**Micro digital metal-gear servo for indoor aircraft**

**Who and why**
- The buyer supplies wing and tail assemblies to a large maker of indoor aircraft and small helicopters.
- Its prices are renegotiated every year, and it wants one servo for several airframes.
- Volume: 100,000 a year.

**Performance**
- 0.47 N m at 6.0 V (4.8 kg on a 10 mm arm) and 0.52 N m at 7.4 V. Stalls are short and rare.
- A third of 0.47 N m for long periods.
- 60 degrees in 0.111 s at 6.0 V, unloaded.
- 180 degrees of travel, commanded by pulses of 1 to 2 ms.
- Free play at the horn: 1.5 degrees at most.
- Supply 7.4 V nominal, 4.8 to 8.4 V in use; 12 W at most at stall.

**Must fit**
- Frame cut-out 24.0 x 12.1 mm, with a relief for the lead at the shaft end.
- 1.8 mm mounting screws: two 31.8 mm apart on the centre line, or four 30.8 mm apart and 3.5 mm to each side.
- Airframe skin 17 mm behind the mounting face.
- Existing linkages: shaft tip 13.4 mm above the mounting face, underside of the horn's hub at 10.9 mm.
- Micro horn: 15 V teeth, 3.9 mm, M2 centre screw.
- Three-way receiver plug, 2.54 mm pitch; lead at least 230 mm.

**Limits**
- 15 g at most, with lead.
- Indoors, dry, some dust.
- Cost to make: 7 euros at most in the first year, then falling.

**Our shop**
- Machining, gear cutting (hobs from module 0.3), pressing, sheet work, plastics and metal moulding, grinding, heat treatment and electronics assembly. Regular suppliers deliver castings, springs, plating, motors, bearings and fasteners.

**Design reasoning**

### What the numbers demand

60 degrees in 0.111 s is 541 degrees/s, or 90 rpm. The cut-out leaves room for a brushed motor 10 mm across. One of that size gives 25,800 rpm and 2.3 mN m at stall on 6.0 V.

- Speed allows a reduction of at most 25,800 / 90.1 = 286.
- Torque asks for at least 0.47 / (0.0023 x 0.93⁴) = 273, with four greased stages at 0.93 each.

The worst load is a stall at 0.52 N m. The horn then pulls with 52 N at 10 mm.

Heights below run from the base. The mounting face is at 16.4 and the shaft tip at 29.8.

### Fitting the train into a 12 mm slot

| Choice | Taken | Alternative, and why it loses |
|---|---|---|
| Stages | four, 286:1 | Three need 6.6:1 each. The widest wheel the cut-out allows is about 10.4 mm, so its pinion has a pitch diameter of 1.6 mm. That leaves 0.2 mm a side over a 1.22 mm bore, before any tooth depth. |
| Axes | two, with wheels interleaved | A pin for each stage puts motor and output 5.7 + 3 x 6.15 = 24.2 mm apart, more than the whole cut-out. |
| Motor | upright beside the sensor | Lying down, it needs a crown gear, whose mesh opens with the wheel's end play: 0.14 mm here, on teeth of module 0.15. |
| Motor type | three-pole iron core | A coreless motor costs more, and a faster winding can raise the speed without it. |
| Last two wheels | steel, 0.9 and 2.2 mm wide | Aluminium wheels of 1.5 and 3.6 mm would make an estimated 14 g with lead, but their flanks give at a stall. Steel of that width adds 281 mm³ x 5.0 mg = 1.4 g, and 15.4 g breaks the 15 g limit. |
| Lower end of the output | plain journal | A second ball bearing costs more. At a stall the journal stands still under 75 N, about 17 MPa; its wear in motion is to be tested. |

The body is 23.6 x 11.7 mm. Cover walls of 0.75 mm leave room for wheels 9.9 mm across. The output axis, a fixed pin and the motor stand in line at 0, 6.15 and 11.85 mm.

### Teeth, stage by stage

| Stage | Teeth | Module | Wheel width | Wheel torque at 0.52 N m out |
|---|---|---|---|---|
| 1 | 11:65 | 0.15 | 0.6 | 0.013 N m |
| 2 | 17:65 | 0.15 | 0.6 | 0.048 N m |
| 3 | 9:32 | 0.3 | 0.9 | 0.157 N m |
| 4 | 9:32 | 0.3 | 2.2 | 0.52 N m |

The motor gives 0.0023 x 285.6 x 0.93⁴ = 0.49 N m at 6.0 V.

The last mesh carries 0.52 / 0.0048 = 108 N. Over 2.2 mm of module 0.3 that is 164 MPa before the form factor, and an estimated 610 MPa with it. The light press raises the root to an estimated 710 MPa. A case-hardened root bears about 850 for good, but teeth this small need a test. The 15 g limit keeps the wheel from growing much wider.

Module 0.15 is finer than our hobs. The two fine wheels are therefore moulded in steel, each in one piece with its pinion. The coarse wheels are hobbed and case-hardened, and each is lightly pressed on a steel hexagon that carries its torque. The hexagon's corners are rounded, since sharp ones can't cut into a hard wheel. Hardening can shift this fit of 0.01 mm, so wheels and hexagons are gauged afterwards and paired by size.

### Keeping the centres and the play

Small teeth forgive little: contact stays above 1 with the centres 0.06 mm too far apart, but in the coarse stages not with much more. Journal, pin seat and motor pilot are therefore reamed in one jig. Running bores have 0.02 mm of play, which also holds down the play at the horn.

### The output shaft, its stops and its sensor

One moulded shaft carries horn spline, stop lug, hexagon and key. The hob cuts no V flanks and can't stop short of the journal.

A 4 x 7 x 2 ball bearing sits at the top. The journal slides in it, so that closing the cover doesn't take up the gears' end play.

The lug meets posts in the cover at 95 degrees each way. At 0.52 N m it presses with 520 / 4.25 = 122 N on 1.3 mm², or 94 MPa.

A hardened 1.68 mm sensor shaft is pressed in from below. It is the lower journal, carries the second gear and turns a potentiometer. The 220 degree track covers the 190 degrees between the stops. Flats in one plane keep lug and wiper in step.

### Materials and processes at 100,000 a year

| Piece | Material | Process, and what it asks |
|---|---|---|
| Top, middle and bottom case | PA6-GF30 | injection moulded; 0.5 degree draft from the parting lines |
| Motor pinion | 42CrMo4 | metal injection moulded, reamed through, left as sintered |
| First, second, third pinion | 16MnCr5 | metal injection moulded, the third's hexagon sized, reamed, case-hardened |
| Third wheel | 16MnCr5 | blanked, broached, hobbed, case-hardened |
| Output wheel | 16MnCr5 | turned, broached, hobbed, case-hardened |
| Output shaft | stainless 420 | metal injection moulded; hexagon sized, journal turned, centre tapped, socket reamed |
| Sensor shaft | stainless 420 | headed, hardened, ground; one diameter through both bearing lengths |
| Control board | FR4 | etched, reflowed |
| Label | PET | die cut |

Bought: motor, potentiometer, ball bearing, 1.2 x 12 pin, four 1.2 x 18 screws, receiver plug with its lead.

### Power and lead

On 8.4 V the motor would stall at about 1.8 A and give 0.69 N m, a third more than the last wheel is sized for. The controller therefore holds the mean current to 1.38 A, which is 0.52 N m.

Motor tabs and potentiometer legs are soldered straight into the board, with no loose wires between them. The 260 mm lead leaves through a notch near the base. A tongue of the middle case squeezes it by 0.25 mm there, to keep a pull off the solder; how hard a pull it holds is to be tested.

### Building it and opening it

1. Press the pin into the deck. Press the pinion on the motor, and glue the motor in from below.
2. Press the third pinion into its wheel. Stack the first, second and third gears from above, greased.
3. Press the wheel onto the output shaft and the sensor shaft into it, and lower them in.
4. Press the bearing into the top cover, and fit the cover.
5. From below, glue in the potentiometer at mid-track. Fit and solder the board, which already carries its lead.
6. Close the base with four screws that run up into the top cover, then apply the label.

With the screws out, the top cover lifts off with its bearing and bares the gears. The label crosses the lower seam, so reaching the board means peeling it.

### Check against the brief

- **0.47 N m at 6.0 V:** not shown yet. The sum gives 0.49 N m, but misses if the stages fall below 0.92 each. **0.52 N m at 7.4 V:** not shown either; the current limit gives just that. Measure both. If they fall short, the limit can rise to 1.42 A, which is 11.9 W at 8.4 V, and 6.0 V needs a motor of lower resistance. The output wheel's flanks have nothing in hand (see below). The ball bearing sees up to 120 x 5.1/9.8 + 52 x 13/9.8 = 131 N at 0.52 N m and 119 N at 0.47 N m, over its static rating of about 115 N. No larger one fits the ring. Its static safety is then 115 / 131 = 0.88, and handbooks accept 0.5 for a ball bearing that stands still under the load, as at a stall. Whether it runs rougher afterwards is to be tested.
- **A third for long periods:** to be tested, for motor heat and wear.
- **0.111 s:** 60 / 542 = 0.111 s at the motor's rated speed, with no margin. Drag of 0.3% of its stall torque is enough to miss, and a greased train has more. The motor needs a faster winding, which draws more current for the same torque. To be tested with grease.
- **180 degrees:** met by the mechanics, as the stops allow 190. The answer to the pulse rests on the controller's firmware, to be tested. So are the plastic posts, which bear 94 MPa if the motor stalls against them. The blow at full speed is harder and still to be worked out.
- **Free play:** estimated just under 1 degree. To be tested.
- **Supply and 12 W:** to be tested with that firmware. At the current limit the mean is at most 8.4 x 1.38 = 11.6 W.
- **Cut-out:** met; 23.6 x 11.8 mm over the label in 24.0 x 12.1, with the lead at the shaft end.
- **Mounting screws:** met; the holes are 1.97 mm at their narrowest. Only 0.5 mm of tab is left outside each middle hole.
- **Skin:** met; 16.4 mm deep, of 17.
- **Linkage:** met; tip at 13.4 mm, cover top at 10.5 mm, 0.4 under the hub.
- **Horn, plug, lead:** met; 15 V teeth, 3.9 mm, M2; three ways at 2.54 mm; the lead is 260 mm, for 230 asked.
- **15 g:** to be weighed. The estimate is about 14.7 g with the wires, which leaves only 0.3 g. The specification's 13.2 g is lower, as it leaves the wires out. Neither counts the board's components, solder, glue and grease. I put those at 0.2 to 0.3 g, which could use up the whole margin. A lead of 235 mm would win back 25/260 x 1.5 = 0.14 g.
- **Dust:** stepped joints but no seal. To be tested.
- **7 euros:** not costed, nor is the fall in later years; work out both before ordering tools. The iron-core motor, single ball bearing, potentiometer and moulded fine gears serve it.

One more trade-off comes with the last two wheels. In hard-anodised aluminium, 1.5 and 3.6 mm wide, I estimate about 1,190 MPa at stall on the output wheel's flanks and 1,000 on the third wheel's, above the 850 to 900 at which the metal under the coat gives. Steel on steel is 1.92 times as stiff in contact, and the weight limit makes the wheels about 40% narrower. The output wheel's flanks therefore see 1,190 x √(1.92 x 3.6 / 2.2) = 2,110 MPa, and the third wheel's about 1,790. Where one pair of teeth carries alone nearest the pinion's root, it is 1.13 times as much: about 2,390 and 2,030. Case-hardened steel bears about 1,500 for good, and 1.6 times that, 2,400, for up to 100,000 contacts of a tooth. That leaves the output wheel no margin even for short, rare stalls. It must grow wider, at 0.04 g for each 0.1 mm, with the weight saved elsewhere. At the long-term load the estimate is about 1,310 MPa. The moulded pinions see the same pressure in slightly less dense steel, so repeated stalls are to be tested.

design.py (build123d, millimetres) builds the pieces and their assembly, and ends with product, the parts list, where each made piece names the folder of its shop programs. Its other words: bodies: what moves as one, the first standing still; joins: how the copies of a body hold; joints: a tree, each at 0 in the pose drawn; stops: copies that meet at the end of a range; couples: gears, screws, belts and cables; cables: drawn only; order: each copy with the way it comes from, and how far; show: about six seconds of the product at work; stands: false if it is held, hung or bolted down; mounted: what a wall, door or bench holds; yearly: how many are made in a year; spec: the ratings, loads, sizes and flows of such a product; drives: what moves each axis; tools: tool points with their payload; tolerances: datums, sizes and fits that matter, by piece. Part 1 of 2:

FILE: design.py
"""Micro digital metal-gear servo: 0.47 N m and 0.111 s per 60 degrees at 6.0 V, 180 degrees of travel."""

from math import acos, cos, degrees, pi, radians, sin, tan

from build123d import *


# The case's frame: Z along the output shaft from the base, X from that shaft toward the motor, Y toward the label.

# ---- Case
LENGTH, WIDTH, HEIGHT = 23.6, 11.7, 26.9
AXIS_FROM_END = 5.9
MID_X = LENGTH / 2 - AXIS_FROM_END
LOWER_SEAM, UPPER_SEAM, SHOULDER = 3.4, 14.4, 20.6
CORNER_R, EDGE_R, SMALL_R = 0.5, 0.35, 0.2
DRAFT, STEP_DRAFT = 0.5, 3
LEAD_IN = 0.15
COVER_WALL, CASE_WALL, FLOOR = 0.75, 1.25, 0.8
STEP_PLAY = 0.05  # a side, between the steps that locate the three case parts
GLUE_PLAY = 0.12  # across a glued seat; the motor is centred by its nose, the potentiometer by the sensor shaft
SCREW_D, SCREW_L, SCREW_PITCH, SCREW_THREAD_L = 1.2, 18, 0.4, 5
SCREW_HEAD_D, SCREW_HEAD_H, RECESS_R = 2.0, 0.5, 1.15
SCREW_INSET, POST_R, SCREW_HOLE_D, LONG_HOLE_D, PILOT_D, PILOT_DEPTH = 1.35, 1.25, 1.4, 1.45, 1.05, 4.7
SCREWS = [(MID_X + i * (LENGTH / 2 - SCREW_INSET), j * (WIDTH / 2 - SCREW_INSET)) for i in (-1, 1) for j in (-1, 1)]
CORNERS = [(MID_X + i * LENGTH / 2, j * WIDTH / 2) for i in (-1, 1) for j in (-1, 1)]

# ---- Top cover
TAB_L, TAB_W, TAB_T, TAB_Z, TAB_R = 5.6, 10.4, 2.0, 16.4, 2.0
TAB_HOLE_D, TAB_HOLE_PITCH, MIDDLE_HOLES_APART, OUTER_HOLES_APART = 2.0, 3.5, 31.8, 30.8
PAD_W, PAD_H, PAD_INSET = 10.0, 0.4, 0.8
TOWER_D, TOWER_TOP, TOWER_EDGE_R, RING_D, ROOT_BLEND = 11.6, 25.7, 0.25, 8.5, 0.3
RIB_W, RIB_H, RIB_REACH, RIB_ANGLES = 0.8, 0.5, 5.2, (90, 180, 270)
LOBE_X, LOBE_D, LOBE_TOP, LOBE_BLEND, BOSS_D, DIMPLE_D, DIMPLE_DEPTH = 6.3, 6.7, 25.0, 1.5, 3.4, 0.7, 0.15
SHAFT_HOLE_D = 4.2
CEILING = SHOULDER - FLOOR
TOWER_BORE, LOBE_BORE, SEAT_BOSS_D, PIN_BOSS_D = 10.25, 5.0, 8.5, 2.9  # the tower's bore at the seam
SEAT_RELIEF_D, SEAT_RELIEF = 5.9, 0.1  # clears the bearing's inner ring
STOP_POST_ARC = 20
LABEL_L, LABEL_W, LABEL_T, LABEL_R, LABEL_Z = 19, 12, 0.1, 1.0, 8.1

# ---- Middle case, inside
SHELF_Z, DECK_UNDER, DECK_TOP = 11.8, 14.0, 15.2
ROOM_END = 10.0
CORING_W, CORING_X, CORING_Y = 2.2, 5.8, 3.0
GLUE_PORT_L, GLUE_PORT_X, GLUE_PORT_Y = 7.0, 12.3, 4.2
JOURNAL_FOOT_D, JOURNAL_FOOT_TOP, JOURNAL_BOSS_D, JOURNAL_GAP_W, DECK_BOSS_D = 5.0, 16.1, 3.1, 1.2, 3.0
LIP_T, SIDE_LIP_L, SIDE_LIP_X, END_LIP_W = 0.45, 11.6, 2.9, 5.6
LEDGE_WALL, LEDGE_POST_R, BOARD_PLAY = 1.3, 1.9, 0.15  # the board hangs on motor and potentiometer, free of ledge and lips

# ---- Gear train, 65/11 x 65/17 x 32/9 x 32/9 = 286 to 1
# Contact ratios are 1.46, 1.6, 1.2 and 1.2; each stays above 1 with its centres 0.06 too far apart.
FINE, FINE_ANGLE, FINE_SHIFT, FINE_BACKLASH = 0.15, 20, 0.75, 0.03  # the backlash comes off the wheel, so that the pinion keeps its tip
COARSE, COARSE_ANGLE, COARSE_SHIFT, COARSE_BACKLASH = 0.3, 25, 0.55, 0.02  # off the pinion, so that the wheel, whose teeth are thinner, keeps them whole
MOTOR_TEETH, FIRST_TEETH, FINE_WHEEL_TEETH, PINION_TEETH, WHEEL_TEETH = 11, 17, 65, 9, 32
MOTOR_PINION_D, FIRST_PINION_D, PINION_D, WHEEL_D = 2.12, 3.06, 3.52, 9.9
ROOT_ROUNDING = 0.3  # of the module
ROOT_ROOM, RIM_ROOM = 0.05, 0.15  # from a wheel's tips to its pinion's roots, and to the journal's boss
OUTPUT_ROOT_ROOM = COARSE / 4  # the last mesh has the least play in its bores, and the third pinion the rim to spare
PIN_X = COARSE * (PINION_TEETH + WHEEL_TEETH) / 2
MOTOR_X = PIN_X + FINE * (MOTOR_TEETH + FINE_WHEEL_TEETH) / 2
RATIO = FINE_WHEEL_TEETH**2 * WHEEL_TEETH**2 / (MOTOR_TEETH * FIRST_TEETH * PINION_TEETH**2)
FINE_W, THIRD_W, OUTPUT_W = 0.6, 0.9, 2.2  # face widths of the wheels
THIRD_STEP, OUTPUT_STEP = 1.5, 3.6  # the height that each coarse wheel has; steel wheels that fill it would break the 15 g limit
FIRST_Z, WHEEL_GAP, OUTPUT_GAP, PINION_OVER = 15.5, 0.4, 0.3, 0.15
SECOND_Z = FIRST_Z + FINE_W + WHEEL_GAP  # the wheels' undersides
THIRD_Z = SECOND_Z + FINE_W + WHEEL_GAP
OUTPUT_Z = THIRD_Z + THIRD_STEP + OUTPUT_GAP
OUTPUT_TOP = OUTPUT_Z + OUTPUT_STEP  # the underside of the stop lug
THIRD_TOP = OUTPUT_TOP + PINION_OVER
END_PLAY = 0.07  # at each thrust face; with all of it taken up, at least 0.09 is left between the wheels
RUNNING, PRESS, LIGHT_PRESS = 0.02, 0.02, 0.01  # running bores are reamed; the backlash at the output is under 1 degree
THRUST_D, THRUST_H = 2.2, 0.1  # the collar that each gear on the pin stands on
SPIGOT_DEPTH, SPIGOT_PLAY = 0.2, 0.2  # the second gear sits over the journal's boss, which keeps it in place until its shaft comes
JOURNAL_BOSS_TOP, DECK_BOSS_TOP = SECOND_Z + SPIGOT_DEPTH - END_PLAY, FIRST_Z - THRUST_H - END_PLAY
HUB_AF, OUTPUT_HUB_AF, HUB_R, HUB_HOLE_R = 2.6, 4.0, 0.4, 0.2  # a hexagon carries the torque; it is tight on its flats only, as its corners are rounder than those of the wheel's hole
EDGE_BREAK = 0.1
PIN_D, PIN_L, PIN_Z, PIN_END_ROOM = 1.2, 12, 13.3, 0.3
PIN_SEAT_D = PIN_D - LIGHT_PRESS
MOTOR_PINION_Z, MOTOR_PINION_W = 15.2, 1.8  # the motor's shaft runs right through it
REAMED_ZONE, MOULDED_ZONE = 0.04, 0.09  # across the zone that a bore's axis lies in
SEAT_BAND, PIN_HOLE_BAND, SENSOR_BAND = [-0.045, 0.045], [-0.025, 0.04], [0, 0.004]  # under and over: the top cover's two bores, and the sensor shaft

# ---- Output shaft: A15T micro horn spline (15 V teeth, 3.9 mm) with an M2 centre
SPLINE_TEETH, SPLINE_D, SPLINE_TOP = 15, 3.9, 29.8
SPLINE_ROOT_D, SPLINE_TIP_W, SPLINE_ANGLE = 3.4, 0.1, 90  # the angle between a tooth's flanks
SPLINE_CHAMFER, COUNTERSINK_D = 0.3, 2.8
THREAD_D, THREAD_PITCH, THREAD_DEPTH, TAP_DRILL = 2.0, 0.4, 4.0, 1.6
SENSOR_BORE, SENSOR_TIP_Z, SENSOR_FLAT, SENSOR_FLAT_L, SENSOR_POINT = 1.7, 11.6, 0.45, 2.4, 0.45
SENSOR_D = SENSOR_BORE - RUNNING
SOCKET_DEPTH, KEY_L = 2.4, 2.8  # the sensor shaft's keyed end finds its flat before the round part grips
SOCKET_D, KEY_D, DRILL_POINT = SENSOR_D - LIGHT_PRESS, 1.5, 118
TRAVEL, STOP_AT = 90, 95  # degrees each way: under command, and to the stops
HORN_ARM = 10
LUG_RING_D, LUG_R, LUG_ARC, LUG_ROOM = 5.6, 4.9, 60, 0.1
BEARING_BORE, BEARING_D, BEARING_W, BEARING_Z = 4, 7, 2, 24.1  # MR74
INNER_RING_D, OUTER_RING_BORE, BALL_D = 5.0, 6.1, 0.8
SHAFT_L = SPLINE_TOP - OUTPUT_Z
JOURNAL_D = BEARING_BORE - 0.01  # it slides in the bearing, which is fast in the cover, so that the gears keep their end play
JOURNAL_Z = BEARING_Z - OUTPUT_Z
JOURNAL_TOP = JOURNAL_Z + BEARING_W + SEAT_RELIEF

# ---- Motor, potentiometer and board
MOTOR_D, MOTOR_AF, MOTOR_CAN_L, MOTOR_SHAFT_D = 10, 8, 11.6, 0.8
MOTOR_PINION_BORE = MOTOR_SHAFT_D - 0.015  # this press fit alone carries the motor's torque
UNIT_PLAY, BUSH_PLAY = 0.05, 0.01  # inside the bought units, and in the motor's sintered bushes
MOTOR_RPM, MOTOR_STALL, STALL_AMPS, MOTOR_OHMS = 25800, 0.0023, 1.3, 4.4  # at 6.0 V on the plug, through lead, bridge and shunt
MESH_EFFICIENCY, LIMIT_AMPS = 0.93, 1.38  # of a greased stage with its journal; the most that the controller lets the motor draw
STALL_TORQUE = MOTOR_STALL * RATIO * MESH_EFFICIENCY**4
MOTOR_NOSE_D, MOTOR_NOSE_H, MOTOR_TAIL_D, MOTOR_TAIL_H = 4.0, 0.7, 2.6, 0.4
MOTOR_TAB_Y, MOTOR_TAB_W, MOTOR_TAB_T = 3.3, 0.8, 0.25
MAGNET_BORE, ARMATURE_D, ARMATURE_L, COMMUTATOR_D, MOTOR_END_WALL = 7.2, 6.8, 6.0, 2.0, 1.2
POT_D, POT_H, POT_LUG_W, POT_LUG_REACH, POT_ROTOR_D, POT_FLOOR = 8.0, 3.2, 1.6, 4.6, 4.0, 0.5
POT_LEG_PITCH, POT_LEG_Y, POT_LEG_W, POT_LEG_T = 1.6, -3.2, 0.5, 0.3
POT_LEGS = [(k * POT_LEG_PITCH, POT_LEG_Y) for k in (-1, 0, 1)]
BOARD_L, BOARD_W, BOARD_T, BOARD_Z, BOARD_X, BOARD_NOTCH_R = 20.8, 9.6, 0.8, 2.0, 6.0, 1.4
BOARD_TOP, LEG_END = BOARD_Z + BOARD_T, BOARD_Z - 0.5
TAIL_HOLE_D, TAB_DRILL, LEG_DRILL, WIRE_DRILL, WIRE_PAD_X = 3.0, 1.0, 0.7, 0.6, -3.1
MOTOR_TABS = [(MOTOR_X, -MOTOR_TAB_Y), (MOTOR_X, MOTOR_TAB_Y)]

# ---- Lead and plug
WIRE_D, WIRE_PITCH, NOTCH_W, WIRE_SQUEEZE = 1.2, 1.25, 3.9, 0.25
WIRE_Z = FLOOR + WIRE_D / 2
WIRE_PADS = [(WIRE_PAD_X, k * WIRE_PITCH) for k in (-1, 0, 1)]  # signal, supply, ground
PLUG_L, PLUG_W, PLUG_T, PLUG_KEY, PLUG_PITCH = 14, 7.9, 2.6, 0.7, 2.54  # JR receiver plug, for 0.64 square pins
CONTACT_W, CONTACT_L, CONTACT_BORE, PLUG_NOSE = 1.6, 10, 0.7, 0.8
PLUG_AT = (-4.5, 5.2, PLUG_L)
COIL_R, COIL_PITCH, COIL_TURNS, COIL_AT, COIL_HEADING = 9.5, 4.0, 2.75, (-17, 20), 127  # the rest of the 260 mm lead lies coiled

AXIS_HEIGHT = LENGTH - AXIS_FROM_END + TAB_L
POSE = Plane(origin=(0, 0, AXIS_HEIGHT), x_dir=(0, 0, -1), z_dir=(0, -1, 0)).location

UPWARD = (Align.CENTER, Align.CENTER, Align.MIN)
DOWNWARD = (Align.CENTER, Align.CENTER, Align.MAX)


def level(z):
    return Plane.XY.offset(z)


def lean(height):
    """How far a drafted wall moves in over that height."""
    return height * tan(radians(DRAFT))


def drafted(sketch, z0, z1, angle=DRAFT, end_r=0.0):
    """The sketch at height z0, drawn out to z1 with its walls leaning in, and the edges at that end rounded."""
    way, prisms = Vector(0, 0, z1 - z0).normalized(), []
    for face in sketch.faces():
        with BuildPart() as prism:
            extrude(level(z0) * face, amount=abs(z1 - z0), dir=way)
            draft(prism.faces().filter_by(lambda wall: abs(wall.normal_at().Z) < 0.5), Plane((0, 0, z0), z_dir=way), angle)
            if end_r:
                fillet(prism.faces().sort_by(Axis((0, 0, 0), way))[-1].edges(), end_r)
        prisms.append(prism.part)
    return prisms


def bore(d, x, y, mouth, end, lead_in=LEAD_IN):
    """A round hole along Z with a lead-in at its mouth."""
    with BuildPart() as hole:
        with BuildSketch(Plane.XZ):
            Polygon((0, 0), (d / 2 + lead_in, 0), (d / 2, 2 * lead_in), (d / 2, abs(end - mouth)), (0, abs(end - mouth)), align=None)
        revolve(axis=Axis.Z)
    return Plane((x, y, mouth), z_dir=(0, 0, end - mouth)) * hole.part


def case_outline():
    with BuildSketch() as sketch:
        with Locations((MID_X, 0)):
            RectangleRounded(LENGTH, WIDTH, CORNER_R)
    return sketch.sketch


def corner_squares(r):
    """The four corners of the case, each rounded with r about its screw."""
    with BuildSketch() as sketch:
        with Locations(CORNERS):
            RectangleRounded(2 * (SCREW_INSET + r), 2 * (SCREW_INSET + r), r)
    return sketch.sketch


def screw_holes(d):
    with BuildSketch() as sketch:
        with Locations(SCREWS):
            Circle(d / 2)
    return sketch.sketch


def room(wall, post_r):
    """The inside of a case part, round its four screw posts."""
    with BuildSketch() as sketch:
        with Locations((MID_X, 0)):
            Rectangle(LENGTH - 2 * wall, WIDTH - 2 * wall)
        add(corner_squares(post_r), mode=Mode.SUBTRACT)
    return sketch.sketch


def rounded(outline, r):
    """The outline with its outward corners rounded."""
    with BuildSketch() as sketch:
        add(outline)
        offset(amount=-r)
        offset(amount=r)
    return sketch.sketch


def motor_outline(play=0.0):
    with BuildSketch() as sketch:
        Circle((MOTOR_D + play) / 2)
        Rectangle(MOTOR_AF + play, 2 * MOTOR_D, mode=Mode.INTERSECT)
    return sketch.sketch


def drum(d, z0, z1, edge_r, x=0.0, root_r=0.0):
    """Half section of a drafted round boss with a rounded top edge, and a blend at its root."""
    with BuildSketch(Plane.XZ) as sketch:
        Polygon((x, z0), (x + d / 2, z0), (x + d / 2 - lean(z1 - z0), z1), (x, z1), align=None)
        fillet(sketch.vertices().group_by(Axis.Y)[-1].sort_by(Axis.X)[-1], edge_r)
        if root_r:
            with Locations((x, z0)):
                Rectangle(d / 2 + root_r + EDGE_BREAK, EDGE_BREAK, align=(Align.MIN, Align.MAX))
            fillet(sketch.vertices().sort_by_distance((x + d / 2, z0))[0], root_r)
    return sketch.sketch


def polar(r, angle):
    return r * cos(radians(angle)), r * sin(radians(angle))


def gear(module, angle, teeth, shift, tip_d, root_d, backlash=0.0):
    """An involute spur gear with round roots, one tooth on +X; each flank is two arcs."""
    alpha, pitch, tip_r, root_r = radians(angle), 360 / teeth, tip_d / 2, root_d / 2
    base_r = module * teeth / 2 * cos(alpha)
    foot_r = max(base_r, root_r + ROOT_ROUNDING * module)
    flank = [foot_r + (tip_r - foot_r) * share for share in (0, 0.1, 0.3, 0.6, 1)]

    def edge(r, tooth, side):
        pressure = acos(min(base_r / r, 1))
        half = (pi / 2 + 2 * shift * tan(alpha) - backlash / module) / teeth + (tan(alpha) - alpha) - (tan(pressure) - pressure)
        return polar(r, tooth * pitch + side * degrees(half))

    outline = []
    for k in range(teeth):
        outline += [*(edge(r, k, -1) for r in flank), polar(tip_r, k * pitch), *(edge(r, k, 1) for r in reversed(flank)), polar(root_r, (k + 0.5) * pitch)]
    outline.append(outline[0])
    with BuildSketch() as sketch:
        add(Face(Wire([Edge.make_three_point_arc(*outline[k:k + 3]) for k in range(0, len(outline) - 1, 2)])))
    return sketch.sketch


def wheel_root_d(module, teeth, shift):
    return module * (teeth - 2.5 + 2 * shift)


def pinion_root_d(module, teeth, wheel_teeth, root_room=ROOT_ROOM):
    """No deeper than the wheel's tips need, which leaves the most rim round the bore."""
    return module * (teeth + wheel_teeth) - WHEEL_D - 2 * root_room


def fine_wheel_teeth():
    return gear(FINE, FINE_ANGLE, FINE_WHEEL_TEETH, -FINE_SHIFT, WHEEL_D, wheel_root_d(FINE, FINE_WHEEL_TEETH, -FINE_SHIFT), FINE_BACKLASH)


def fine_pinion_teeth(teeth, tip_d):
    return gear(FINE, FINE_ANGLE, teeth, FINE_SHIFT, tip_d, pinion_root_d(FINE, teeth, FINE_WHEEL_TEETH))


def wheel_teeth():
    return gear(COARSE, COARSE_ANGLE, WHEEL_TEETH, -COARSE_SHIFT, WHEEL_D, wheel_root_d(COARSE, WHEEL_TEETH, -COARSE_SHIFT))


def pinion_teeth(root_room=ROOT_ROOM):
    return gear(COARSE, COARSE_ANGLE, PINION_TEETH, COARSE_SHIFT, PINION_D, pinion_root_d(COARSE, PINION_TEETH, WHEEL_TEETH, root_room), COARSE_BACKLASH)


def spline_teeth():
    """The V serration for the horn, one tooth on +X."""
    apex_r = SPLINE_D / 2 + SPLINE_TIP_W / 2 / tan(radians(SPLINE_ANGLE / 2))
    with BuildSketch() as sketch:
        Circle(SPLINE_ROOT_D / 2)
        with PolarLocations(apex_r, SPLINE_TEETH):
            Polygon((0, 0), *(polar(apex_r / 4, 180 + side * SPLINE_ANGLE / 2) for side in (-1, 1)), align=None)
        Circle(SPLINE_D / 2, mode=Mode.INTERSECT)
    return sketch.sketch


def hexagon(af, corner_r):
    with BuildSketch() as sketch:
        RegularPolygon(af / 2, 6, major_radius=False)
        fillet(sketch.vertices(), corner_r)
    return sketch.sketch


def flatted(d, flat):
    """A circle with a flat toward +X."""
    with BuildSketch() as sketch:
        Circle(d / 2)
        with Locations((flat, 0)):
            Rectangle(d, d, align=(Align.MIN, Align.CENTER), mode=Mode.SUBTRACT)
    return sketch.sketch


def first_wheel_room():
    """What the journal's boss leaves free for the first wheel; the bore is open on that side, which the gears push the shaft away from."""
    with BuildSketch() as sketch:
        Rectangle(PIN_X, JOURNAL_GAP_W, align=(Align.MIN, Align.CENTER))
        with Locations((PIN_X, 0)):
            Circle(WHEEL_D / 2 + RIM_ROOM)
    return sketch.sketch


def sector(inner_r, outer_r, middle, arc):
    """Part of a ring, arc degrees long, about the direction middle."""
    with BuildSketch() as sketch:
        Circle(outer_r)
        Circle(inner_r, mode=Mode.SUBTRACT)
        Polygon((0, 0), *(Vector(2 * outer_r, 0).rotate(Axis.Z, middle + side * arc / 2) for side in (-1, 1)), align=None, mode=Mode.INTERSECT)
    return sketch.sketch


def make_top_cover():
    lobe_axis = Axis((LOBE_X, 0, 0), (0, 0, 1))
    tab_top, tower_ceiling, pin_boss_z = TAB_Z + TAB_T, TOWER_TOP - FLOOR, THIRD_TOP + END_PLAY
    with BuildPart() as cover:
        # Shell, drafted both ways from the underside of the tabs
        add(drafted(case_outline(), TAB_Z, SHOULDER))
        fillet(cover.edges().group_by(Axis.Z)[-1], EDGE_R)
        add(drafted(case_outline(), TAB_Z, UPPER_SEAM))
        # Mounting tabs, three holes each
        with BuildSketch(mode=Mode.PRIVATE) as tabs:
            with Locations((MID_X, 0)):
                RectangleRounded(LENGTH + 2 * TAB_L, TAB_W, TAB_R)
        add(drafted(tabs.sketch, TAB_Z, tab_top))

        def tab_edges():
            """The edges of each tab's upper face, the one at its root first."""
            tops = cover.faces().filter_by(Plane.XY).filter_by_position(Axis.Z, TAB_Z, SHOULDER, inclusive=(False, False))
            return [top.edges().sort_by_distance((MID_X, 0, tab_top)) for top in tops]

        fillet([edges[0] for edges in tab_edges()], EDGE_R)
        fillet([edge for edges in tab_edges() for edge in edges[1:]], SMALL_R)
        with BuildSketch(mode=Mode.PRIVATE) as holes:
            with Locations((MID_X, 0)):
                with GridLocations(MIDDLE_HOLES_APART, 0, 2, 1):
                    Circle(TAB_HOLE_D / 2)
                with GridLocations(OUTER_HOLES_APART, 2 * TAB_HOLE_PITCH, 2, 2):
                    Circle(TAB_HOLE_D / 2)
        add(drafted(holes.sketch, tab_top, TAB_Z), mode=Mode.SUBTRACT)
        # Raised pad over the wheels
        pad_l = LENGTH - AXIS_FROM_END - PAD_INSET
        with BuildSketch(mode=Mode.PRIVATE) as pad:
            with Locations((pad_l / 2, 0)):
                RectangleRounded(pad_l, PAD_W, 2 * PAD_H)
        add(drafted(pad.sketch, SHOULDER, SHOULDER + PAD_H, 45))
        fillet(cover.edges().group_by(Axis.Z)[-1], EDGE_R)
        # Lobe, blending into the tower
        with BuildSketch(mode=Mode.PRIVATE) as lobe:
            Circle(TOWER_D / 2 - 2 * SMALL_R)
            with Locations((LOBE_X, 0)):
                Circle(LOBE_D / 2)
            fillet([v for v in lobe.vertices() if abs(v.Y) > 1], LOBE_BLEND)
        add(drafted(lobe.sketch, SHOULDER, LOBE_TOP))
        fillet(cover.edges().group_by(Axis.Z)[-1], EDGE_R)
        # Tower, bearing ring and pin boss
        revolve(drum(TOWER_D, CEILING, TOWER_TOP, TOWER_EDGE_R), Axis.Z)
        revolve(drum(RING_D, TOWER_TOP, HEIGHT, EDGE_R, root_r=ROOT_BLEND), Axis.Z)
        revolve(drum(BOSS_D, LOBE_TOP, HEIGHT, EDGE_R, LOBE_X, ROOT_BLEND), lobe_axis)
        with Locations((LOBE_X, 0, HEIGHT)):
            Cone(DIMPLE_D / 4, DIMPLE_D / 2, DIMPLE_DEPTH, align=DOWNWARD, mode=Mode.SUBTRACT)
        # Three ribs against the ring
        with BuildSketch(mode=Mode.PRIVATE) as ribs:
            for angle in RIB_ANGLES:
                with PolarLocations(RIB_REACH - RIB_W, 1, angle):
                    RectangleRounded(2 * RIB_W, RIB_W, SMALL_R)
        add(drafted(ribs.sketch, TOWER_TOP, TOWER_TOP + RIB_H, 10))
        # Gear room; the tower's bore runs down to the seam, so that the output wheel has a clear way in
        add(drafted(room(COVER_WALL, POST_R), UPPER_SEAM, CEILING, end_r=SMALL_R), mode=Mode.SUBTRACT)
        revolve(drum(TOWER_BORE, UPPER_SEAM, tower_ceiling, SMALL_R), Axis.Z, mode=Mode.SUBTRACT)
        revolve(drum(LOBE_BORE, CEILING, LOBE_TOP - FLOOR, SMALL_R, LOBE_X), lobe_axis, mode=Mode.SUBTRACT)
        # Bosses for the bearing and the gear pin
        with BuildSketch(mode=Mode.PRIVATE) as seat_boss:
            Circle(SEAT_BOSS_D / 2)
        add(drafted(seat_boss.sketch, tower_ceiling, BEARING_Z))
        with BuildSketch(mode=Mode.PRIVATE) as pin_boss:
            with Locations((PIN_X, 0)):
                Circle(PIN_BOSS_D / 2)
        add(drafted(pin_boss.sketch, tower_ceiling, pin_boss_z))
        # Two posts that end the stop lug's travel; the bearing passes between them
        for side in (1, -1):
            middle = side * (180 - STOP_AT - LUG_ARC / 2 - STOP_POST_ARC / 2)
            post = sector(BEARING_D / 2 + EDGE_BREAK, TOWER_BORE / 2 + EDGE_BREAK, middle, STOP_POST_ARC)
            extrude(level(OUTPUT_TOP + LUG_ROOM) * post, amount=tower_ceiling - OUTPUT_TOP - LUG_ROOM)
        # Bearing seat, shaft hole, pin hole and screw pilots
        seat_r, seat_top = (BEARING_D - PRESS) / 2, BEARING_Z + BEARING_W
        with BuildSketch(Plane.XZ):
            Polygon((0, BEARING_Z), (BEARING_D / 2 + EDGE_BREAK, BEARING_Z), (seat_r, BEARING_Z + EDGE_R), (seat_r, seat_top), (SEAT_RELIEF_D / 2, seat_top),
                    (SEAT_RELIEF_D / 2, seat_top + SEAT_RELIEF), (SHAFT_HOLE_D / 2, seat_top + SEAT_RELIEF), (SHAFT_HOLE_D / 2, HEIGHT), (0, HEIGHT), align=None)
        revolve(axis=Axis.Z, mode=Mode.SUBTRACT)
        add(bore(PIN_D, PIN_X, 0, pin_boss_z, PIN_Z + PIN_L + PIN_END_ROOM), mode=Mode.SUBTRACT)
        add([bore(PILOT_D, x, y, UPPER_SEAM, UPPER_SEAM + PILOT_DEPTH) for x, y in SCREWS], mode=Mode.SUBTRACT)
    return cover.part


def make_middle_case():
    with BuildPart() as case:
        add(drafted(case_outline(), LOWER_SEAM, UPPER_SEAM))
        # Gear deck, whose edge locates the top cover; it is cut back to two glue ports over the motor
        with BuildSketch(level(UPPER_SEAM)):
            add(room(COVER_WALL + STEP_PLAY, POST_R + STEP_PLAY))
            with Locations([(GLUE_PORT_X, side * WIDTH / 2) for side in (1, -1)]):
                Rectangle(GLUE_PORT_L, WIDTH - 2 * GLUE_PORT_Y, mode=Mode.SUBTRACT)
        extrude(amount=DECK_TOP - UPPER_SEAM)
        chamfer(case.edges().group_by(Axis.Z)[-1], LEAD_IN)
        # Bosses under the gears; the journal's rises past the first wheel, into the recess of the second gear
        revolve(drum(JOURNAL_FOOT_D, DECK_TOP, JOURNAL_FOOT_TOP, SMALL_R), Axis.Z)
        revolve(drum(JOURNAL_BOSS_D, JOURNAL_FOOT_TOP, JOURNAL_BOSS_TOP, EDGE_BREAK / 2), Axis.Z)
        extrude(level(DECK_TOP) * first_wheel_room(), amount=JOURNAL_BOSS_TOP - DECK_TOP, mode=Mode.SUBTRACT)
        revolve(drum(DECK_BOSS_D, DECK_TOP, DECK_BOSS_TOP, EDGE_BREAK, PIN_X), Axis((PIN_X, 0, 0), (0, 0, 1)))
        # Lips that locate the bottom cover
        lip_inset = COVER_WALL + STEP_PLAY + LIP_T / 2
        with BuildSketch(mode=Mode.PRIVATE) as lips:
            with Locations([(SIDE_LIP_X, side * (WIDTH / 2 - lip_inset)) for side in (1, -1)]):
                Rectangle(SIDE_LIP_L, LIP_T)
            with Locations([(MID_X + side * (LENGTH / 2 - lip_inset), 0) for side in (1, -1)]):
                Rectangle(LIP_T, END_LIP_W)
        add(drafted(lips.sketch, LOWER_SEAM, BOARD_TOP + BOARD_PLAY, STEP_DRAFT))
        # Tongue that closes the notch and grips the lead
        with BuildSketch(mode=Mode.PRIVATE) as tongue:
            with Locations((-AXIS_FROM_END, 0)):
                Rectangle(CASE_WALL, NOTCH_W - 2 * STEP_PLAY, align=(Align.MIN, Align.CENTER))
        add(drafted(tongue.sketch, LOWER_SEAM, FLOOR + WIRE_D - WIRE_SQUEEZE))
        # Room for the board's parts, and the motor's pocket
        with BuildSketch(mode=Mode.PRIVATE) as inside:
            add(room(CASE_WALL, POST_R))
            with Locations((ROOM_END, 0)):
                Rectangle(LENGTH, WIDTH, align=(Align.MIN, Align.CENTER), mode=Mode.SUBTRACT)
        add(drafted(rounded(inside.sketch, CORNER_R), LOWER_SEAM, SHELF_Z, end_r=EDGE_R), mode=Mode.SUBTRACT)
        loft([Pos(MOTOR_X, 0, z) * motor_outline(GLUE_PLAY + 2 * lean(UPPER_SEAM - z)) for z in (LOWER_SEAM, UPPER_SEAM)], ruled=True, mode=Mode.SUBTRACT)
        # Keyed seat of the potentiometer, and coring beside the gear pin
        add(bore(POT_D + GLUE_PLAY, 0, 0, SHELF_Z, DECK_UNDER, EDGE_BREAK), mode=Mode.SUBTRACT)
        with BuildSketch(level(SHELF_Z)):
            Rectangle(POT_LUG_REACH + GLUE_PLAY, POT_LUG_W + GLUE_PLAY, align=(Align.MIN, Align.CENTER))
        extrude(amount=DECK_UNDER - SHELF_Z, mode=Mode.SUBTRACT)
        with BuildSketch(mode=Mode.PRIVATE) as coring:
            with Locations([(CORING_X, side * CORING_Y) for side in (1, -1)]):
                RectangleRounded(CORING_W, CORING_W, CORNER_R)
        add(drafted(coring.sketch, SHELF_Z, DECK_UNDER, end_r=EDGE_R), mode=Mode.SUBTRACT)
        # The three axes: journal, gear pin, pilot of the motor's nose, all reamed in one holding
        add(bore(SENSOR_BORE, 0, 0, JOURNAL_BOSS_TOP, DECK_UNDER, EDGE_BREAK), mode=Mode.SUBTRACT)
        add(bore(PIN_SEAT_D, PIN_X, 0, DECK_BOSS_TOP, PIN_Z), mode=Mode.SUBTRACT)
        add(bore(MOTOR_NOSE_D + RUNNING, MOTOR_X, 0, UPPER_SEAM, DECK_TOP, EDGE_BREAK), mode=Mode.SUBTRACT)
        # Screw holes, cored from both ends
        for seam in (LOWER_SEAM, UPPER_SEAM):
            add(drafted(screw_holes(LONG_HOLE_D), seam, (LOWER_SEAM + UPPER_SEAM) / 2), mode=Mode.SUBTRACT)
    return case.part


def make_bottom_cover():
    with BuildPart() as cover:
        add(drafted(case_outline(), LOWER_SEAM, 0))
        fillet(cover.edges().group_by(Axis.Z)[0], SMALL_R)
        # Corner recesses for the screw heads
        add(drafted(corner_squares(RECESS_R), 0, SCREW_HEAD_H, STEP_DRAFT), mode=Mode.SUBTRACT)
        # Room for the board, and below its ledge for wires and solder joints
        add(drafted(room(COVER_WALL, POST_R), LOWER_SEAM, BOARD_Z - BOARD_PLAY), mode=Mode.SUBTRACT)
        add(drafted(rounded(room(LEDGE_WALL, LEDGE_POST_R), CORNER_R), BOARD_Z - BOARD_PLAY, FLOOR, end_r=SMALL_R), mode=Mode.SUBTRACT)
        # Notch for the lead
        with BuildSketch(mode=Mode.PRIVATE) as notch:
            with Locations((-AXIS_FROM_END, 0)):
                Rectangle(4 * CASE_WALL, NOTCH_W)
        add(drafted(notch.sketch, LOWER_SEAM, FLOOR), mode=Mode.SUBTRACT)
        add(drafted(screw_holes(SCREW_HOLE_D), LOWER_SEAM, 0), mode=Mode.SUBTRACT)
    return cover.part


def make_label():
    with BuildPart() as label:
        with BuildSketch():
            RectangleRounded(LABEL_L, LABEL_W, LABEL_R)
        extrude(amount=LABEL_T)
    return label.part


def running_bore(d, bottom, top):
    """A gear's bore, with a lead-in at each end."""
    with BuildPart() as hole:
        with BuildSketch(Plane.XZ):
            Polygon((0, bottom), (d / 2 + EDGE_BREAK, bottom), (d / 2, bottom + EDGE_BREAK), (d / 2, top - EDGE_BREAK), (d / 2 + EDGE_BREAK, top), (0, top), align=None)
        revolve(axis=Axis.Z)
    return hole.part


def make_motor_pinion():
    with BuildPart() as pinion:
        extrude(fine_pinion_teeth(MOTOR_TEETH, MOTOR_PINION_D), amount=MOTOR_PINION_W)
        add(bore(MOTOR_PINION_BORE, 0, 0, 0, MOTOR_PINION_W, EDGE_BREAK / 2), mode=Mode.SUBTRACT)
    return pinion.part


def make_first_pinion():
    """In one piece with its wheel; z = 0 is the wheel's underside."""
    top = THIRD_Z - THRUST_H - END_PLAY - FIRST_Z
    with BuildPart() as pinion:
        Cylinder(THRUST_D / 2, THRUST_H, align=DOWNWARD)
        extrude(fine_wheel_teeth(), amount=FINE_W)
        extrude(fine_pinion_teeth(FIRST_TEETH, FIRST_PINION_D), amount=top)
        add(running_bore(PIN_D + RUNNING, -THRUST_H, top), mode=Mode.SUBTRACT)
    return pinion.part


def make_second_pinion():
    """In one piece with its wheel, whose recess sits over the journal's boss; z = 0 is the wheel's underside."""
    top = OUTPUT_Z - END_PLAY - SECOND_Z
    with BuildPart() as pinion:
        extrude(fine_wheel_teeth(), amount=FINE_W)
        extrude(pinion_teeth(), amount=top)
        Cylinder((JOURNAL_BOSS_D + SPIGOT_PLAY) / 2, SPIGOT_DEPTH, align=UPWARD, mode=Mode.SUBTRACT)
        add(running_bore(SENSOR_BORE, SPIGOT_DEPTH, top), mode=Mode.SUBTRACT)
    return pinion.part


def make_third_pinion():
    """Above the hexagon that its wheel is pressed on; z = 0 is the wheel's underside."""
    top = THIRD_TOP - THIRD_Z
    with BuildPart() as pinion:
        extrude(hexagon(HUB_AF, HUB_R), amount=THIRD_W)
        chamfer(pinion.edges().group_by(Axis.Z)[0], EDGE_BREAK)
        Cylinder(THRUST_D / 2, THRUST_H, align=DOWNWARD)
        extrude(level(THIRD_W) * pinion_teeth(OUTPUT_ROOT_ROOM), amount=top - THIRD_W)
        add(running_bore(PIN_D + RUNNING, -THRUST_H, top), mode=Mode.SUBTRACT)
    return pinion.part


def coarse_wheel(width, hub_af):
    """The wheel is hard, and its hexagon can't cut into it, so the press is light."""
    with BuildPart() as wheel:
        extrude(wheel_teeth(), amount=width)
        extrude(hexagon(hub_af - LIGHT_PRESS, HUB_HOLE_R), amount=width, mode=Mode.SUBTRACT)
    return wheel.part


def make_third_wheel():
    return coarse_wheel(THIRD_W, HUB_AF)


def make_output_wheel():
    return coarse_wheel(OUTPUT_W, OUTPUT_HUB_AF)


def make_output_shaft():
    """Stop lug and key are parts of it, so that the potentiometer is at mid-track with the lug midway between its posts; z = 0 is the wheel's underside."""
    with BuildPart() as shaft:
        # Spline, with a lead-in for the horn
        extrude(level(JOURNAL_TOP) * spline_teeth(), amount=SHAFT_L - JOURNAL_TOP)
        with BuildSketch(Plane.XZ):
            with Locations((SPLINE_D / 2 - SPLINE_CHAMFER, SHAFT_L)):
                Polygon((0, 0), (2 * SPLINE_CHAMFER, -2 * SPLINE_CHAMFER), (2 * SPLINE_CHAMFER, 0), align=None)
        revolve(axis=Axis.Z, mode=Mode.SUBTRACT)
        # Journal, and the neck between the wheel and the bearing's inner ring, a shoulder for both
        with BuildSketch(Plane.XZ):
            Polygon((0, OUTPUT_W), (INNER_RING_D / 2, OUTPUT_W), (INNER_RING_D / 2, JOURNAL_Z), (JOURNAL_D / 2, JOURNAL_Z),
                    (JOURNAL_D / 2, JOURNAL_TOP - SMALL_R), (SPLINE_D / 2 + LIGHT_PRESS, JOURNAL_TOP), (0, JOURNAL_TOP), align=None)
        revolve(axis=Axis.Z)
        # Flange with the stop lug, and the hexagon that the wheel is pressed on from below
        with BuildSketch(level(OUTPUT_STEP)):
            Circle(LUG_RING_D / 2)
            add(sector(INNER_RING_D / 2, LUG_R, 180, LUG_ARC))
        extrude(amount=JOURNAL_Z - LUG_ROOM - OUTPUT_STEP)
        extrude(hexagon(OUTPUT_HUB_AF, HUB_R), amount=OUTPUT_W)
        chamfer(shaft.edges().group_by(Axis.Z)[0], LEAD_IN)
        # M2 for the horn screw
        with Locations((0, 0, SHAFT_L)):
            CounterSinkHole(THREAD_D / 2, COUNTERSINK_D / 2, THREAD_DEPTH, 90)
            Hole(TAP_DRILL / 2, SHAFT_L - SOCKET_DEPTH - KEY_L)
        # Reamed socket for the sensor shaft, and behind it the key, on which the drill's point leaves a lead-in
        add(bore(SOCKET_D, 0, 0, 0, SOCKET_DEPTH, EDGE_BREAK), mode=Mode.SUBTRACT)
        with Locations((0, 0, SOCKET_DEPTH)):
            Cone(TAP_DRILL / 2, 0, TAP_DRILL / 2 / tan(radians(DRILL_POINT / 2)), align=UPWARD, mode=Mode.SUBTRACT)
        extrude(level(SOCKET_DEPTH) * flatted(TAP_DRILL, SENSOR_FLAT), amount=KEY_L, mode=Mode.SUBTRACT)
    return shaft.part


def sensor_profile():
    """Radius and height of the sensor shaft's outside, from the point to the keyed end."""
    tip, top = SENSOR_TIP_Z - OUTPUT_Z, SOCKET_DEPTH + KEY_L
    return [(SENSOR_D / 2 - SENSOR_POINT, tip), (SENSOR_D / 2, tip + SENSOR_POINT), (SENSOR_D / 2, SOCKET_DEPTH - SMALL_R), (KEY_D / 2, SOCKET_DEPTH),
            (KEY_D / 2, top - SENSOR_POINT), (KEY_D / 2 - SENSOR_POINT, top)]


def make_sensor_shaft():
    """One diameter from the journal to deep in its socket, whose mouth is z = 0. Two flats in one plane key it there and turn the potentiometer."""
    tip, top = sensor_profile()[0][1], sensor_profile()[-1][1]
    with BuildPart() as shaft:
        with BuildSketch(Plane.XZ):
            Polygon((0, tip), *sensor_profile(), (0, top), align=None)
        revolve(axis=Axis.Z)
        for z, length in ((tip, SENSOR_FLAT_L), (SOCKET_DEPTH, KEY_L)):
            with Locations((SENSOR_FLAT, 0, z)):
                Box(SENSOR_D, SENSOR_D, length, align=(Align.MIN, Align.CENTER, Align.MIN), mode=Mode.SUBTRACT)
    return shaft.part


def make_board():
    with BuildPart() as board:
        with BuildSketch():
            with Locations((BOARD_X, 0)):
                Rectangle(BOARD_L, BOARD_W)
            add(corner_squares(BOARD_NOTCH_R), mode=Mode.SUBTRACT)
            for places, d in (([(MOTOR_X, 0)], TAIL_HOLE_D), (MOTOR_TABS, TAB_DRILL), (POT_LEGS, LEG_DRILL), (WIRE_PADS, WIRE_DRILL)):
                with Locations(places):
                    Circle(d / 2, mode=Mode.SUBTRACT)
        extrude(amount=BOARD_T)
    return board.part


# ---- Bought parts


def make_motor_stator():
    """Can, magnets, end cap and solder tabs; z = 0 is the front face. The rear bush is open, so that an anvil backs the shaft as the pinion is pressed on."""
    with BuildPart() as stator:
        extrude(motor_outline(), amount=-MOTOR_CAN_L)
        fillet(stator.edges().group_by(Axis.Z)[-1], EDGE_R)
        Cylinder(MOTOR_NOSE_D / 2, MOTOR_NOSE_H, align=UPWARD)
        with Locations((0, 0, -MOTOR_CAN_L)):
            Cylinder(MOTOR_TAIL_D / 2, MOTOR_TAIL_H, align=DOWNWARD)
            with Locations((0, MOTOR_TAB_Y), (0, -MOTOR_TAB_Y)):
                Box(MOTOR_TAB_W, MOTOR_TAB_T, BOARD_TOP - LEG_END, align=DOWNWARD)
        with Locations((0, 0, -MOTOR_END_WALL)):
            Cylinder(MAGNET_BORE / 2, MOTOR_CAN_L - 2 * MOTOR_END_WALL, align=DOWNWARD, mode=Mode.SUBTRACT)
        with Locations((0, 0, MOTOR_NOSE_H)):
            Hole((MOTOR_SHAFT_D + BUSH_PLAY) / 2, MOTOR_NOSE_H + MOTOR_CAN_L + MOTOR_TAIL_H)
    return stator.part


def make_motor_rotor():
    """Shaft, three-pole armature and commutator."""
    shaft_top = MOTOR_PINION_Z + MOTOR_PINION_W
    with BuildPart() as rotor:
        with Locations((0, 0, shaft_top - UPPER_SEAM)):
            Cylinder(MOTOR_SHAFT_D / 2, shaft_top - BOARD_TOP - UNIT_PLAY, align=DOWNWARD)
        chamfer(rotor.edges().group_by(Axis.Z)[-1], EDGE_BREAK)
        with Locations((0, 0, -MOTOR_END_WALL - UNIT_PLAY)):
            Cylinder(COMMUTATOR_D / 2, MOTOR_CAN_L - 2 * (MOTOR_END_WALL + UNIT_PLAY), align=DOWNWARD)
        with BuildSketch(level(-2 * MOTOR_END_WALL)):
            Circle(ARMATURE_D / 2)
            with PolarLocations(ARMATURE_D / 2, 3):
                Rectangle(ARMATURE_D / 2, COMMUTATOR_D / 2, mode=Mode.SUBTRACT)
        extrude(amount=-ARMATURE_L)
    return rotor.part


def make_pot_body():
    """z = 0 is the face that seats under the deck."""
    with BuildPart() as body:
        Cylinder(POT_D / 2, POT_H, align=DOWNWARD)
        chamfer(body.edges().group_by(Axis.Z)[-1], SMALL_R)
        Box(POT_LUG_REACH, POT_LUG_W, POT_H, align=(Align.MIN, Align.CENTER, Align.MAX))
        Hole((POT_ROTOR_D + UNIT_PLAY) / 2, POT_H - POT_FLOOR)
        with Locations([(x, y, -POT_H) for x, y in POT_LEGS]):
            Box(POT_LEG_W, POT_LEG_T, DECK_UNDER - POT_H - LEG_END, align=DOWNWARD)
    return body.part


def make_pot_rotor():
    """Its acetal hub is a snug fit on the flat, so that the feedback has no play."""
    with BuildPart() as rotor:
        with BuildSketch(level(-SMALL_R)):
            Circle(POT_ROTOR_D / 2)
            add(flatted(SENSOR_D, SENSOR_FLAT), mode=Mode.SUBTRACT)
        extrude(amount=SMALL_R + POT_FLOOR + UNIT_PLAY - POT_H)
        chamfer(rotor.faces().sort_by(Axis.Z)[-1].inner_wires()[0].edges(), SMALL_R)
    return rotor.part


def make_inner_ring():
    with BuildPart() as ring:
        Cylinder(INNER_RING_D / 2, BEARING_W, align=UPWARD)
        Cylinder(BEARING_BORE / 2, BEARING_W, align=UPWARD, mode=Mode.SUBTRACT)
        chamfer(ring.edges().filter_by(GeomType.CIRCLE), EDGE_BREAK / 2)
        with Locations((0, 0, BEARING_W / 2)):
            Torus((BEARING_BORE + BEARING_D) / 4, (BALL_D + UNIT_PLAY) / 2, mode=Mode.SUBTRACT)
    return ring.part


def make_outer_ring():
    with BuildPart() as ring:
        Cylinder(BEARING_D / 2, BEARING_W, align=UPWARD)
        Cylinder(OUTER_RING_BORE / 2, BEARING_W, align=UPWARD, mode=Mode.SUBTRACT)
        chamfer(ring.edges().filter_by(GeomType.CIRCLE), EDGE_BREAK / 2)
        with Locations((0, 0, BEARING_W / 2)):
            Torus((BEARING_BORE + BEARING_D) / 4, BALL_D / 2)
    return ring.part


def make_gear_pin():
    with BuildPart() as pin:
        Cylinder(PIN_D / 2, PIN_L, align=UPWARD)
        chamfer(pin.edges().filter_by(GeomType.CIRCLE), EDGE_BREAK)
    return pin.part


def make_case_screw():
    with BuildPart() as screw:
        Cylinder(SCREW_HEAD_D / 2, SCREW_HEAD_H, align=UPWARD)
        fillet(screw.edges().group_by(Axis.Z)[-1], SMALL_R)
        Cylinder(SCREW_D / 2, SCREW_L, align=DOWNWARD)
        chamfer(screw.edges().group_by(Axis.Z)[0], SMALL_R)
        # Cross recess
        with Locations((0, 0, SCREW_HEAD_H)):
            for angle in (0, 90):
                Box(SCREW_D, SCREW_D / 4, SCREW_HEAD_H - EDGE_BREAK, rotation=(0, 0, angle), align=DOWNWARD, mode=Mode.SUBTRACT)
    return screw.part


def make_plug_housing():
    """X runs from the wire end to the nose; two bevelled edges key it in the receiver."""
    with BuildPart() as plug:
        Box(PLUG_L, PLUG_W, PLUG_T, align=(Align.MIN, Align.CENTER, Align.CENTER))
        chamfer(plug.edges().filter_by(Axis.X).group_by(Axis.Z)[-1], PLUG_KEY)
        with GridLocations(0, PLUG_PITCH, 1, 3):
            Box(PLUG_L - PLUG_NOSE, CONTACT_W, CONTACT_W, align=(Align.MIN, Align.CENTER, Align.CENTER), mode=Mode.SUBTRACT)
            Box(PLUG_L, CONTACT_BORE + SMALL_R, CONTACT_BORE + SMALL_R, align=(Align.MIN, Align.CENTER, Align.CENTER), mode=Mode.SUBTRACT)
            # Latch windows
            with Locations((PLUG_L / 2, 0, 0)):
                Box(2 * CONTACT_W, CONTACT_W - 2 * SMALL_R, PLUG_T, align=DOWNWARD, mode=Mode.SUBTRACT)
    return plug.part


def make_plug_contact():
    with BuildPart() as contact:
        Box(CONTACT_L, CONTACT_W, CONTACT_W, align=(Align.MIN, Align.CENTER, Align.CENTER))
        Box(CONTACT_L, CONTACT_BORE, CONTACT_BORE, align=(Align.MIN, Align.CENTER, Align.CENTER), mode=Mode.SUBTRACT)
        Cylinder(WIRE_D / 2 + UNIT_PLAY, CONTACT_L / 2, rotation=(0, 90, 0), mode=Mode.SUBTRACT)
    return contact.part


# ---- Places


def meshed(turn, teeth, mate_teeth, toward):
    """The turn of a gear that meshes with one standing at that turn; toward is the way from that one to it."""
    return toward + 180 + 180 / mate_teeth - (turn - toward) * teeth / mate_teeth


THIRD_TURN = meshed(0, WHEEL_TEETH, PINION_TEETH, 0)
SECOND_TURN = meshed(THIRD_TURN, WHEEL_TEETH, PINION_TEETH, 180)
FIRST_TURN = meshed(SECOND_TURN, FINE_WHEEL_TEETH, FIRST_TEETH, 0)
MOTOR_TURN = meshed(FIRST_TURN, FINE_WHEEL_TEETH, MOTOR_TEETH, 0)


def at(x, y, z, turn=0):
    return POSE * Pos(x, y, z) * Rot(0, 0, turn)


def point(x, y, z):
    return list(at(x, y, z).position)


COIL = Pos(*COIL_AT, WIRE_D / 2) * Rot(0, 0, COIL_HEADING)
PLUG = Plane(PLUG_AT, x_dir=(0, 0, -1), z_dir=(1, 0, 0)).location
CONTACT_X = PLUG_L - PLUG_NOSE - CONTACT_L

# Middle of the lead before and after the coil: place, direction, and the turn of the ribbon about z
ARCH = [((0, -1.0, 32.5), (0, 0.3, 1), 0), ((0, 2.2, 38.3), (0, 0.55, 1), 0), ((0, 5.0, 43.8), (-0.05, 0.55, 1), 5), ((-3.3, 11.6, 46.5), (-0.6, 0.78, -0.15), 30),
        ((-7.5, 15.9, 40.0), (-0.15, -0.25, -1), 37), ((-8.4, 12.4, 31.5), (-0.15, -0.2, -1), 37)]
TAIL = [((-17, 7, 19.5), (1, -0.35, 0.1), 70), ((-10, 5.5, 20), (1, -0.1, 0), 85)]


def wire(k):
    """The way of one wire, k places from the middle one: board, notch, arch, coil, tail, plug."""
    y = k * WIRE_PITCH

    def ribbon(middle):
        return [(Vector(place) + Vector(y, 0, 0).rotate(Axis.Z, turn), direction) for place, direction, turn in middle]

    way = [(point(x, y, WIRE_Z), (0, 0, 1)) for x in (WIRE_PAD_X, -AXIS_FROM_END - WIRE_D / 2)] + ribbon(ARCH)
    for quarter in range(round(4 * COIL_TURNS) + 1):
        spot = COIL * Pos(0, quarter * COIL_PITCH / 4 - y, COIL_R) * Rot(0, 90 - 90 * quarter, 0) * Pos(0, 0, -COIL_R)
        way.append((spot.position, Plane(spot).x_dir))
    way += ribbon(TAIL) + [((PLUG * Pos(x, k * PLUG_PITCH, 0)).position, Plane(PLUG).x_dir) for x in (0, CONTACT_X + WIRE_D)]
    return [["case", list(place), list(direction)] for place, direction in way]


if __name__ == "__main__":
    screw, contact = make_case_screw(), make_plug_contact()
    assembly = Compound(children=[
        POSE * make_middle_case(),  # Middle case-1
        POSE * make_top_cover(),  # Top cover-1
        POSE * make_bottom_cover(),  # Bottom cover-1
        *[at(x, y, SCREW_HEAD_H) * Rot(180, 0, 0) * screw for x, y in SCREWS],  # Case screw
        at(MID_X, WIDTH / 2 - lean(LABEL_Z - LOWER_SEAM), LABEL_Z) * Rot(DRAFT - 90, 0, 0) * make_label(),  # Label-1
        at(0, 0, BOARD_Z) * make_board(),  # Control board-1
        at(0, 0, DECK_UNDER) * make_pot_body(),  # Potentiometer body-1
        at(0, 0, DECK_UNDER) * make_pot_rotor(),  # Potentiometer rotor-1
        at(MOTOR_X, 0, UPPER_SEAM) * make_motor_stator(),  # Motor stator-1
        at(MOTOR_X, 0, UPPER_SEAM) * make_motor_rotor(),  # Motor rotor-1
        at(MOTOR_X, 0, MOTOR_PINION_Z, MOTOR_TURN) * make_motor_pinion(),  # Motor pinion-1
        at(PIN_X, 0, PIN_Z) * make_gear_pin(),  # Gear pin-1
        at(PIN_X, 0, FIRST_Z, FIRST_TURN) * make_first_pinion(),  # First pinion-1
        at(0, 0, SECOND_Z, SECOND_TURN) * make_second_pinion(),  # Second pinion-1
        at(PIN_X, 0, THIRD_Z, THIRD_TURN) * make_third_wheel(),  # Third wheel-1
        at(PIN_X, 0, THIRD_Z, THIRD_TURN) * make_third_pinion(),  # Third pinion-1
        at(0, 0, OUTPUT_Z) * make_output_wheel(),  # Output wheel-1
        at(0, 0, OUTPUT_Z) * make_output_shaft(),  # Output shaft-1
        at(0, 0, OUTPUT_Z) * make_sensor_shaft(),  # Sensor shaft-1
        at(0, 0, BEARING_Z) * make_inner_ring(),  # Bearing inner ring-1
        at(0, 0, BEARING_Z) * make_outer_ring(),  # Bearing outer ring-1
        PLUG * make_plug_housing(),  # Plug housing-1
        *[PLUG * Pos(CONTACT_X, k * PLUG_PITCH, 0) * contact for k in (1, 0, -1)],  # Plug contact
    ])

FRONT, BACK = [0, -1, 0], [0, 1, 0]
NYLON = {"material": "PA6-GF30", "finish": "#38383a plastic"}
STAINLESS = {"material": "stainless steel 420", "finish": "stainless steel"}
STEEL = {"material": "case-hardening steel 16MnCr5", "finish": "steel"}
MOTOR = "brushed DC motor 10 x 8 x 12, three-pole, 0.8 mm shaft, 7.4 V, 4.4 ohm, at 6 V 25800 rpm, stall torque 2.3 mN m at 1.3 A"
POT = "servo potentiometer 8 mm, 5k linear, 220 degrees, hollow D rotor"
BEARING = "ball bearing MR74, 4 x 7 x 2"
RECEIVER_PLUG = "JR servo plug, 3 way, 2.54 mm, 3 A"
PLUG_COPIES = ["Plug housing-1", "Plug contact-1", "Plug contact-2", "Plug contact-3"]

product = {
    "name": "Micro digital metal-gear servo",
    "yearly": 100000,
    "pieces": {
        "Top cover": {"folder": "top_cover", **NYLON},
        "Middle case": {"folder": "middle_case", **NYLON},
        "Bottom cover": {"folder": "bottom_cover", **NYLON},
        "Label": {"folder": "label", "material": "PET", "finish": "#0a0a0a plastic"},
        "Control board": {"folder": "control_board", "material": "FR4", "finish": "green plastic"},
        "Motor pinion": {"folder": "motor_pinion", "material": "alloy steel 42CrMo4", "finish": "steel"},
        "First pinion": {"folder": "first_pinion", **STEEL},
        "Second pinion": {"folder": "second_pinion", **STEEL},
        "Third wheel": {"folder": "third_wheel", **STEEL},
        "Third pinion": {"folder": "third_pinion", **STEEL},
        "Output wheel": {"folder": "output_wheel", **STEEL},
        "Output shaft": {"folder": "output_shaft", **STAINLESS},
        "Sensor shaft": {"folder": "sensor_shaft", **STAINLESS},
        "Motor stator": {"bought": MOTOR, "material": "steel", "finish": "zinc steel", "grams": 2.8},
        "Motor rotor": {"bought": MOTOR, "material": "steel", "finish": "copper", "grams": 1.0},
        "Potentiometer body": {"bought": POT, "material": "PBT-GF30", "finish": "green plastic", "grams": 0.45},
        "Potentiometer rotor": {"bought": POT, "material": "acetal (POM)", "finish": "black plastic", "grams": 0.05},
        "Bearing inner ring": {"bought": BEARING, "material": "bearing steel 100Cr6", "finish": "steel", "grams": 0.09},
        "Bearing outer ring": {"bought": BEARING, "material": "bearing steel 100Cr6", "finish": "steel", "grams": 0.16},
        "Gear pin": {"bought": "hardened dowel pin 1.2 x 12, ground", "material": "bearing steel 100Cr6", "finish": "steel", "grams": 0.11},
        "Case screw": {"bought": "pan head tapping screw for plastics 1.2 x 18, cross recess PH00", "material": "steel", "finish": "nickel", "grams": 0.17,
                       "threads": [{"male": True, "d": SCREW_D, "pitch": -SCREW_PITCH, "from": [0, 0, SCREW_THREAD_L - SCREW_L], "to": [0, 0, -SCREW_L]}]},
        "Plug housing": {"bought": RECEIVER_PLUG, "material": "PA6", "finish": "black plastic", "grams": 0.25},
        "Plug contact": {"bought": RECEIVER_PLUG, "material": "brass C260", "finish": "brass", "grams": 0.07},
    },
    # What sets the gears' centres is held closer than usual, a gear's bore to its own teeth; motor pinion and sensor shaft are tight at both ends of their bands
    "tolerances": {
        "Middle case": {"datums": [[COVER_WALL / 2 - AXIS_FROM_END, 0, UPPER_SEAM], [PIN_X, 0, DECK_UNDER], [0, WIDTH / 2 - COVER_WALL - STEP_PLAY, DECK_TOP - EDGE_R]],
                        "features": [{"at": [x, 0, DECK_TOP - EDGE_R], "d": d, "size": "H7", "position": REAMED_ZONE}
                                     for x, d in ((0, SENSOR_BORE), (PIN_X, PIN_SEAT_D), (MOTOR_X, MOTOR_NOSE_D + RUNNING))]},
        "Top cover": {"features": [{"at": [0, 0, BEARING_Z + BEARING_W / 2], "d": BEARING_D - PRESS, "size": SEAT_BAND},
                                   {"at": [PIN_X, 0, BEARING_Z], "d": PIN_D, "size": PIN_HOLE_BAND, "position": MOULDED_ZONE}]},
        **{name: {"features": [{"at": [0, 0, FINE_W], "d": d, "position": REAMED_ZONE}]}
           for name, d in (("First pinion", PIN_D + RUNNING), ("Second pinion", SENSOR_BORE), ("Third pinion", PIN_D + RUNNING))},
        "Motor pinion": {"features": [{"at": [0, 0, MOTOR_PINION_W / 2], "d": MOTOR_PINION_BORE, "size": "H6", "position": REAMED_ZONE}]},
        "Output shaft": {"features": [{"at": [0, 0, SOCKET_DEPTH / 2], "d": SOCKET_D, "size": "H6", "position": REAMED_ZONE},
                                      {"at": [0, 0, JOURNAL_Z + BEARING_W / 2], "d": JOURNAL_D, "size": "h6"}]},
        "Sensor shaft": {"features": [{"at": [0, 0, 0], "d": SENSOR_D, "size": SENSOR_BAND}]},
    },
    "bodies": {
        "case": ["Middle case-1"],
        "output": ["Output shaft-1", "Output wheel-1", "Sensor shaft-1", "Bearing inner ring-1", "Potentiometer rotor-1"],
        "third gear": ["Third wheel-1", "Third pinion-1"],
        "second gear": ["Second pinion-1"],
        "first gear": ["First pinion-1"],
        "rotor": ["Motor rotor-1", "Motor pinion-1"],
    },
    "joins": [
        ["Motor pinion-1", "Motor rotor-1", "press"],
        ["Third pinion-1", "Third wheel-1", "press"],
        ["Output shaft-1", "Output wheel-1", "press"],
        ["Sensor shaft-1", "Output shaft-1", "press"],
        # Two light fits that only locate: the ring is shut in by the cover's shoulder and the shaft's, the pin by two blind holes
        ["Bearing outer ring-1", "Top cover-1", "press"],
        ["Gear pin-1", "Middle case-1", "press"],
        # Both are keyed against turning, by lug and by flats
        ["Potentiometer body-1", "Middle case-1", "glue"],
        ["Motor stator-1", "Middle case-1", "glue"],
        ["Motor stator-1", "Control board-1", "solder"],
        ["Potentiometer body-1", "Control board-1", "solder"],
        ["Label-1", "Middle case-1", "glue"],  # it also sticks to the bottom cover
    ],
    "joints": [
        {"name": "output", "type": "hinge", "on": "case", "moves": "output", "at": point(0, 0, BEARING_Z), "axis": FRONT, "range": [-STOP_AT, STOP_AT]},
        {"name": "third gear", "type": "hinge", "on": "case", "moves": "third gear", "at": point(PIN_X, 0, THIRD_Z), "axis": FRONT},
        {"name": "second gear", "type": "hinge", "on": "case", "moves": "second gear", "at": point(0, 0, SECOND_Z), "axis": FRONT},
        {"name": "first gear", "type": "hinge", "on": "case", "moves": "first gear", "at": point(PIN_X, 0, FIRST_Z), "axis": FRONT},
        {"name": "rotor", "type": "hinge", "on": "case", "moves": "rotor", "at": point(MOTOR_X, 0, UPPER_SEAM), "axis": FRONT},
    ],
    "stops": [{"joint": "output", "at": end, "between": ["Output shaft-1", "Top cover-1"]} for end in (-STOP_AT, STOP_AT)],
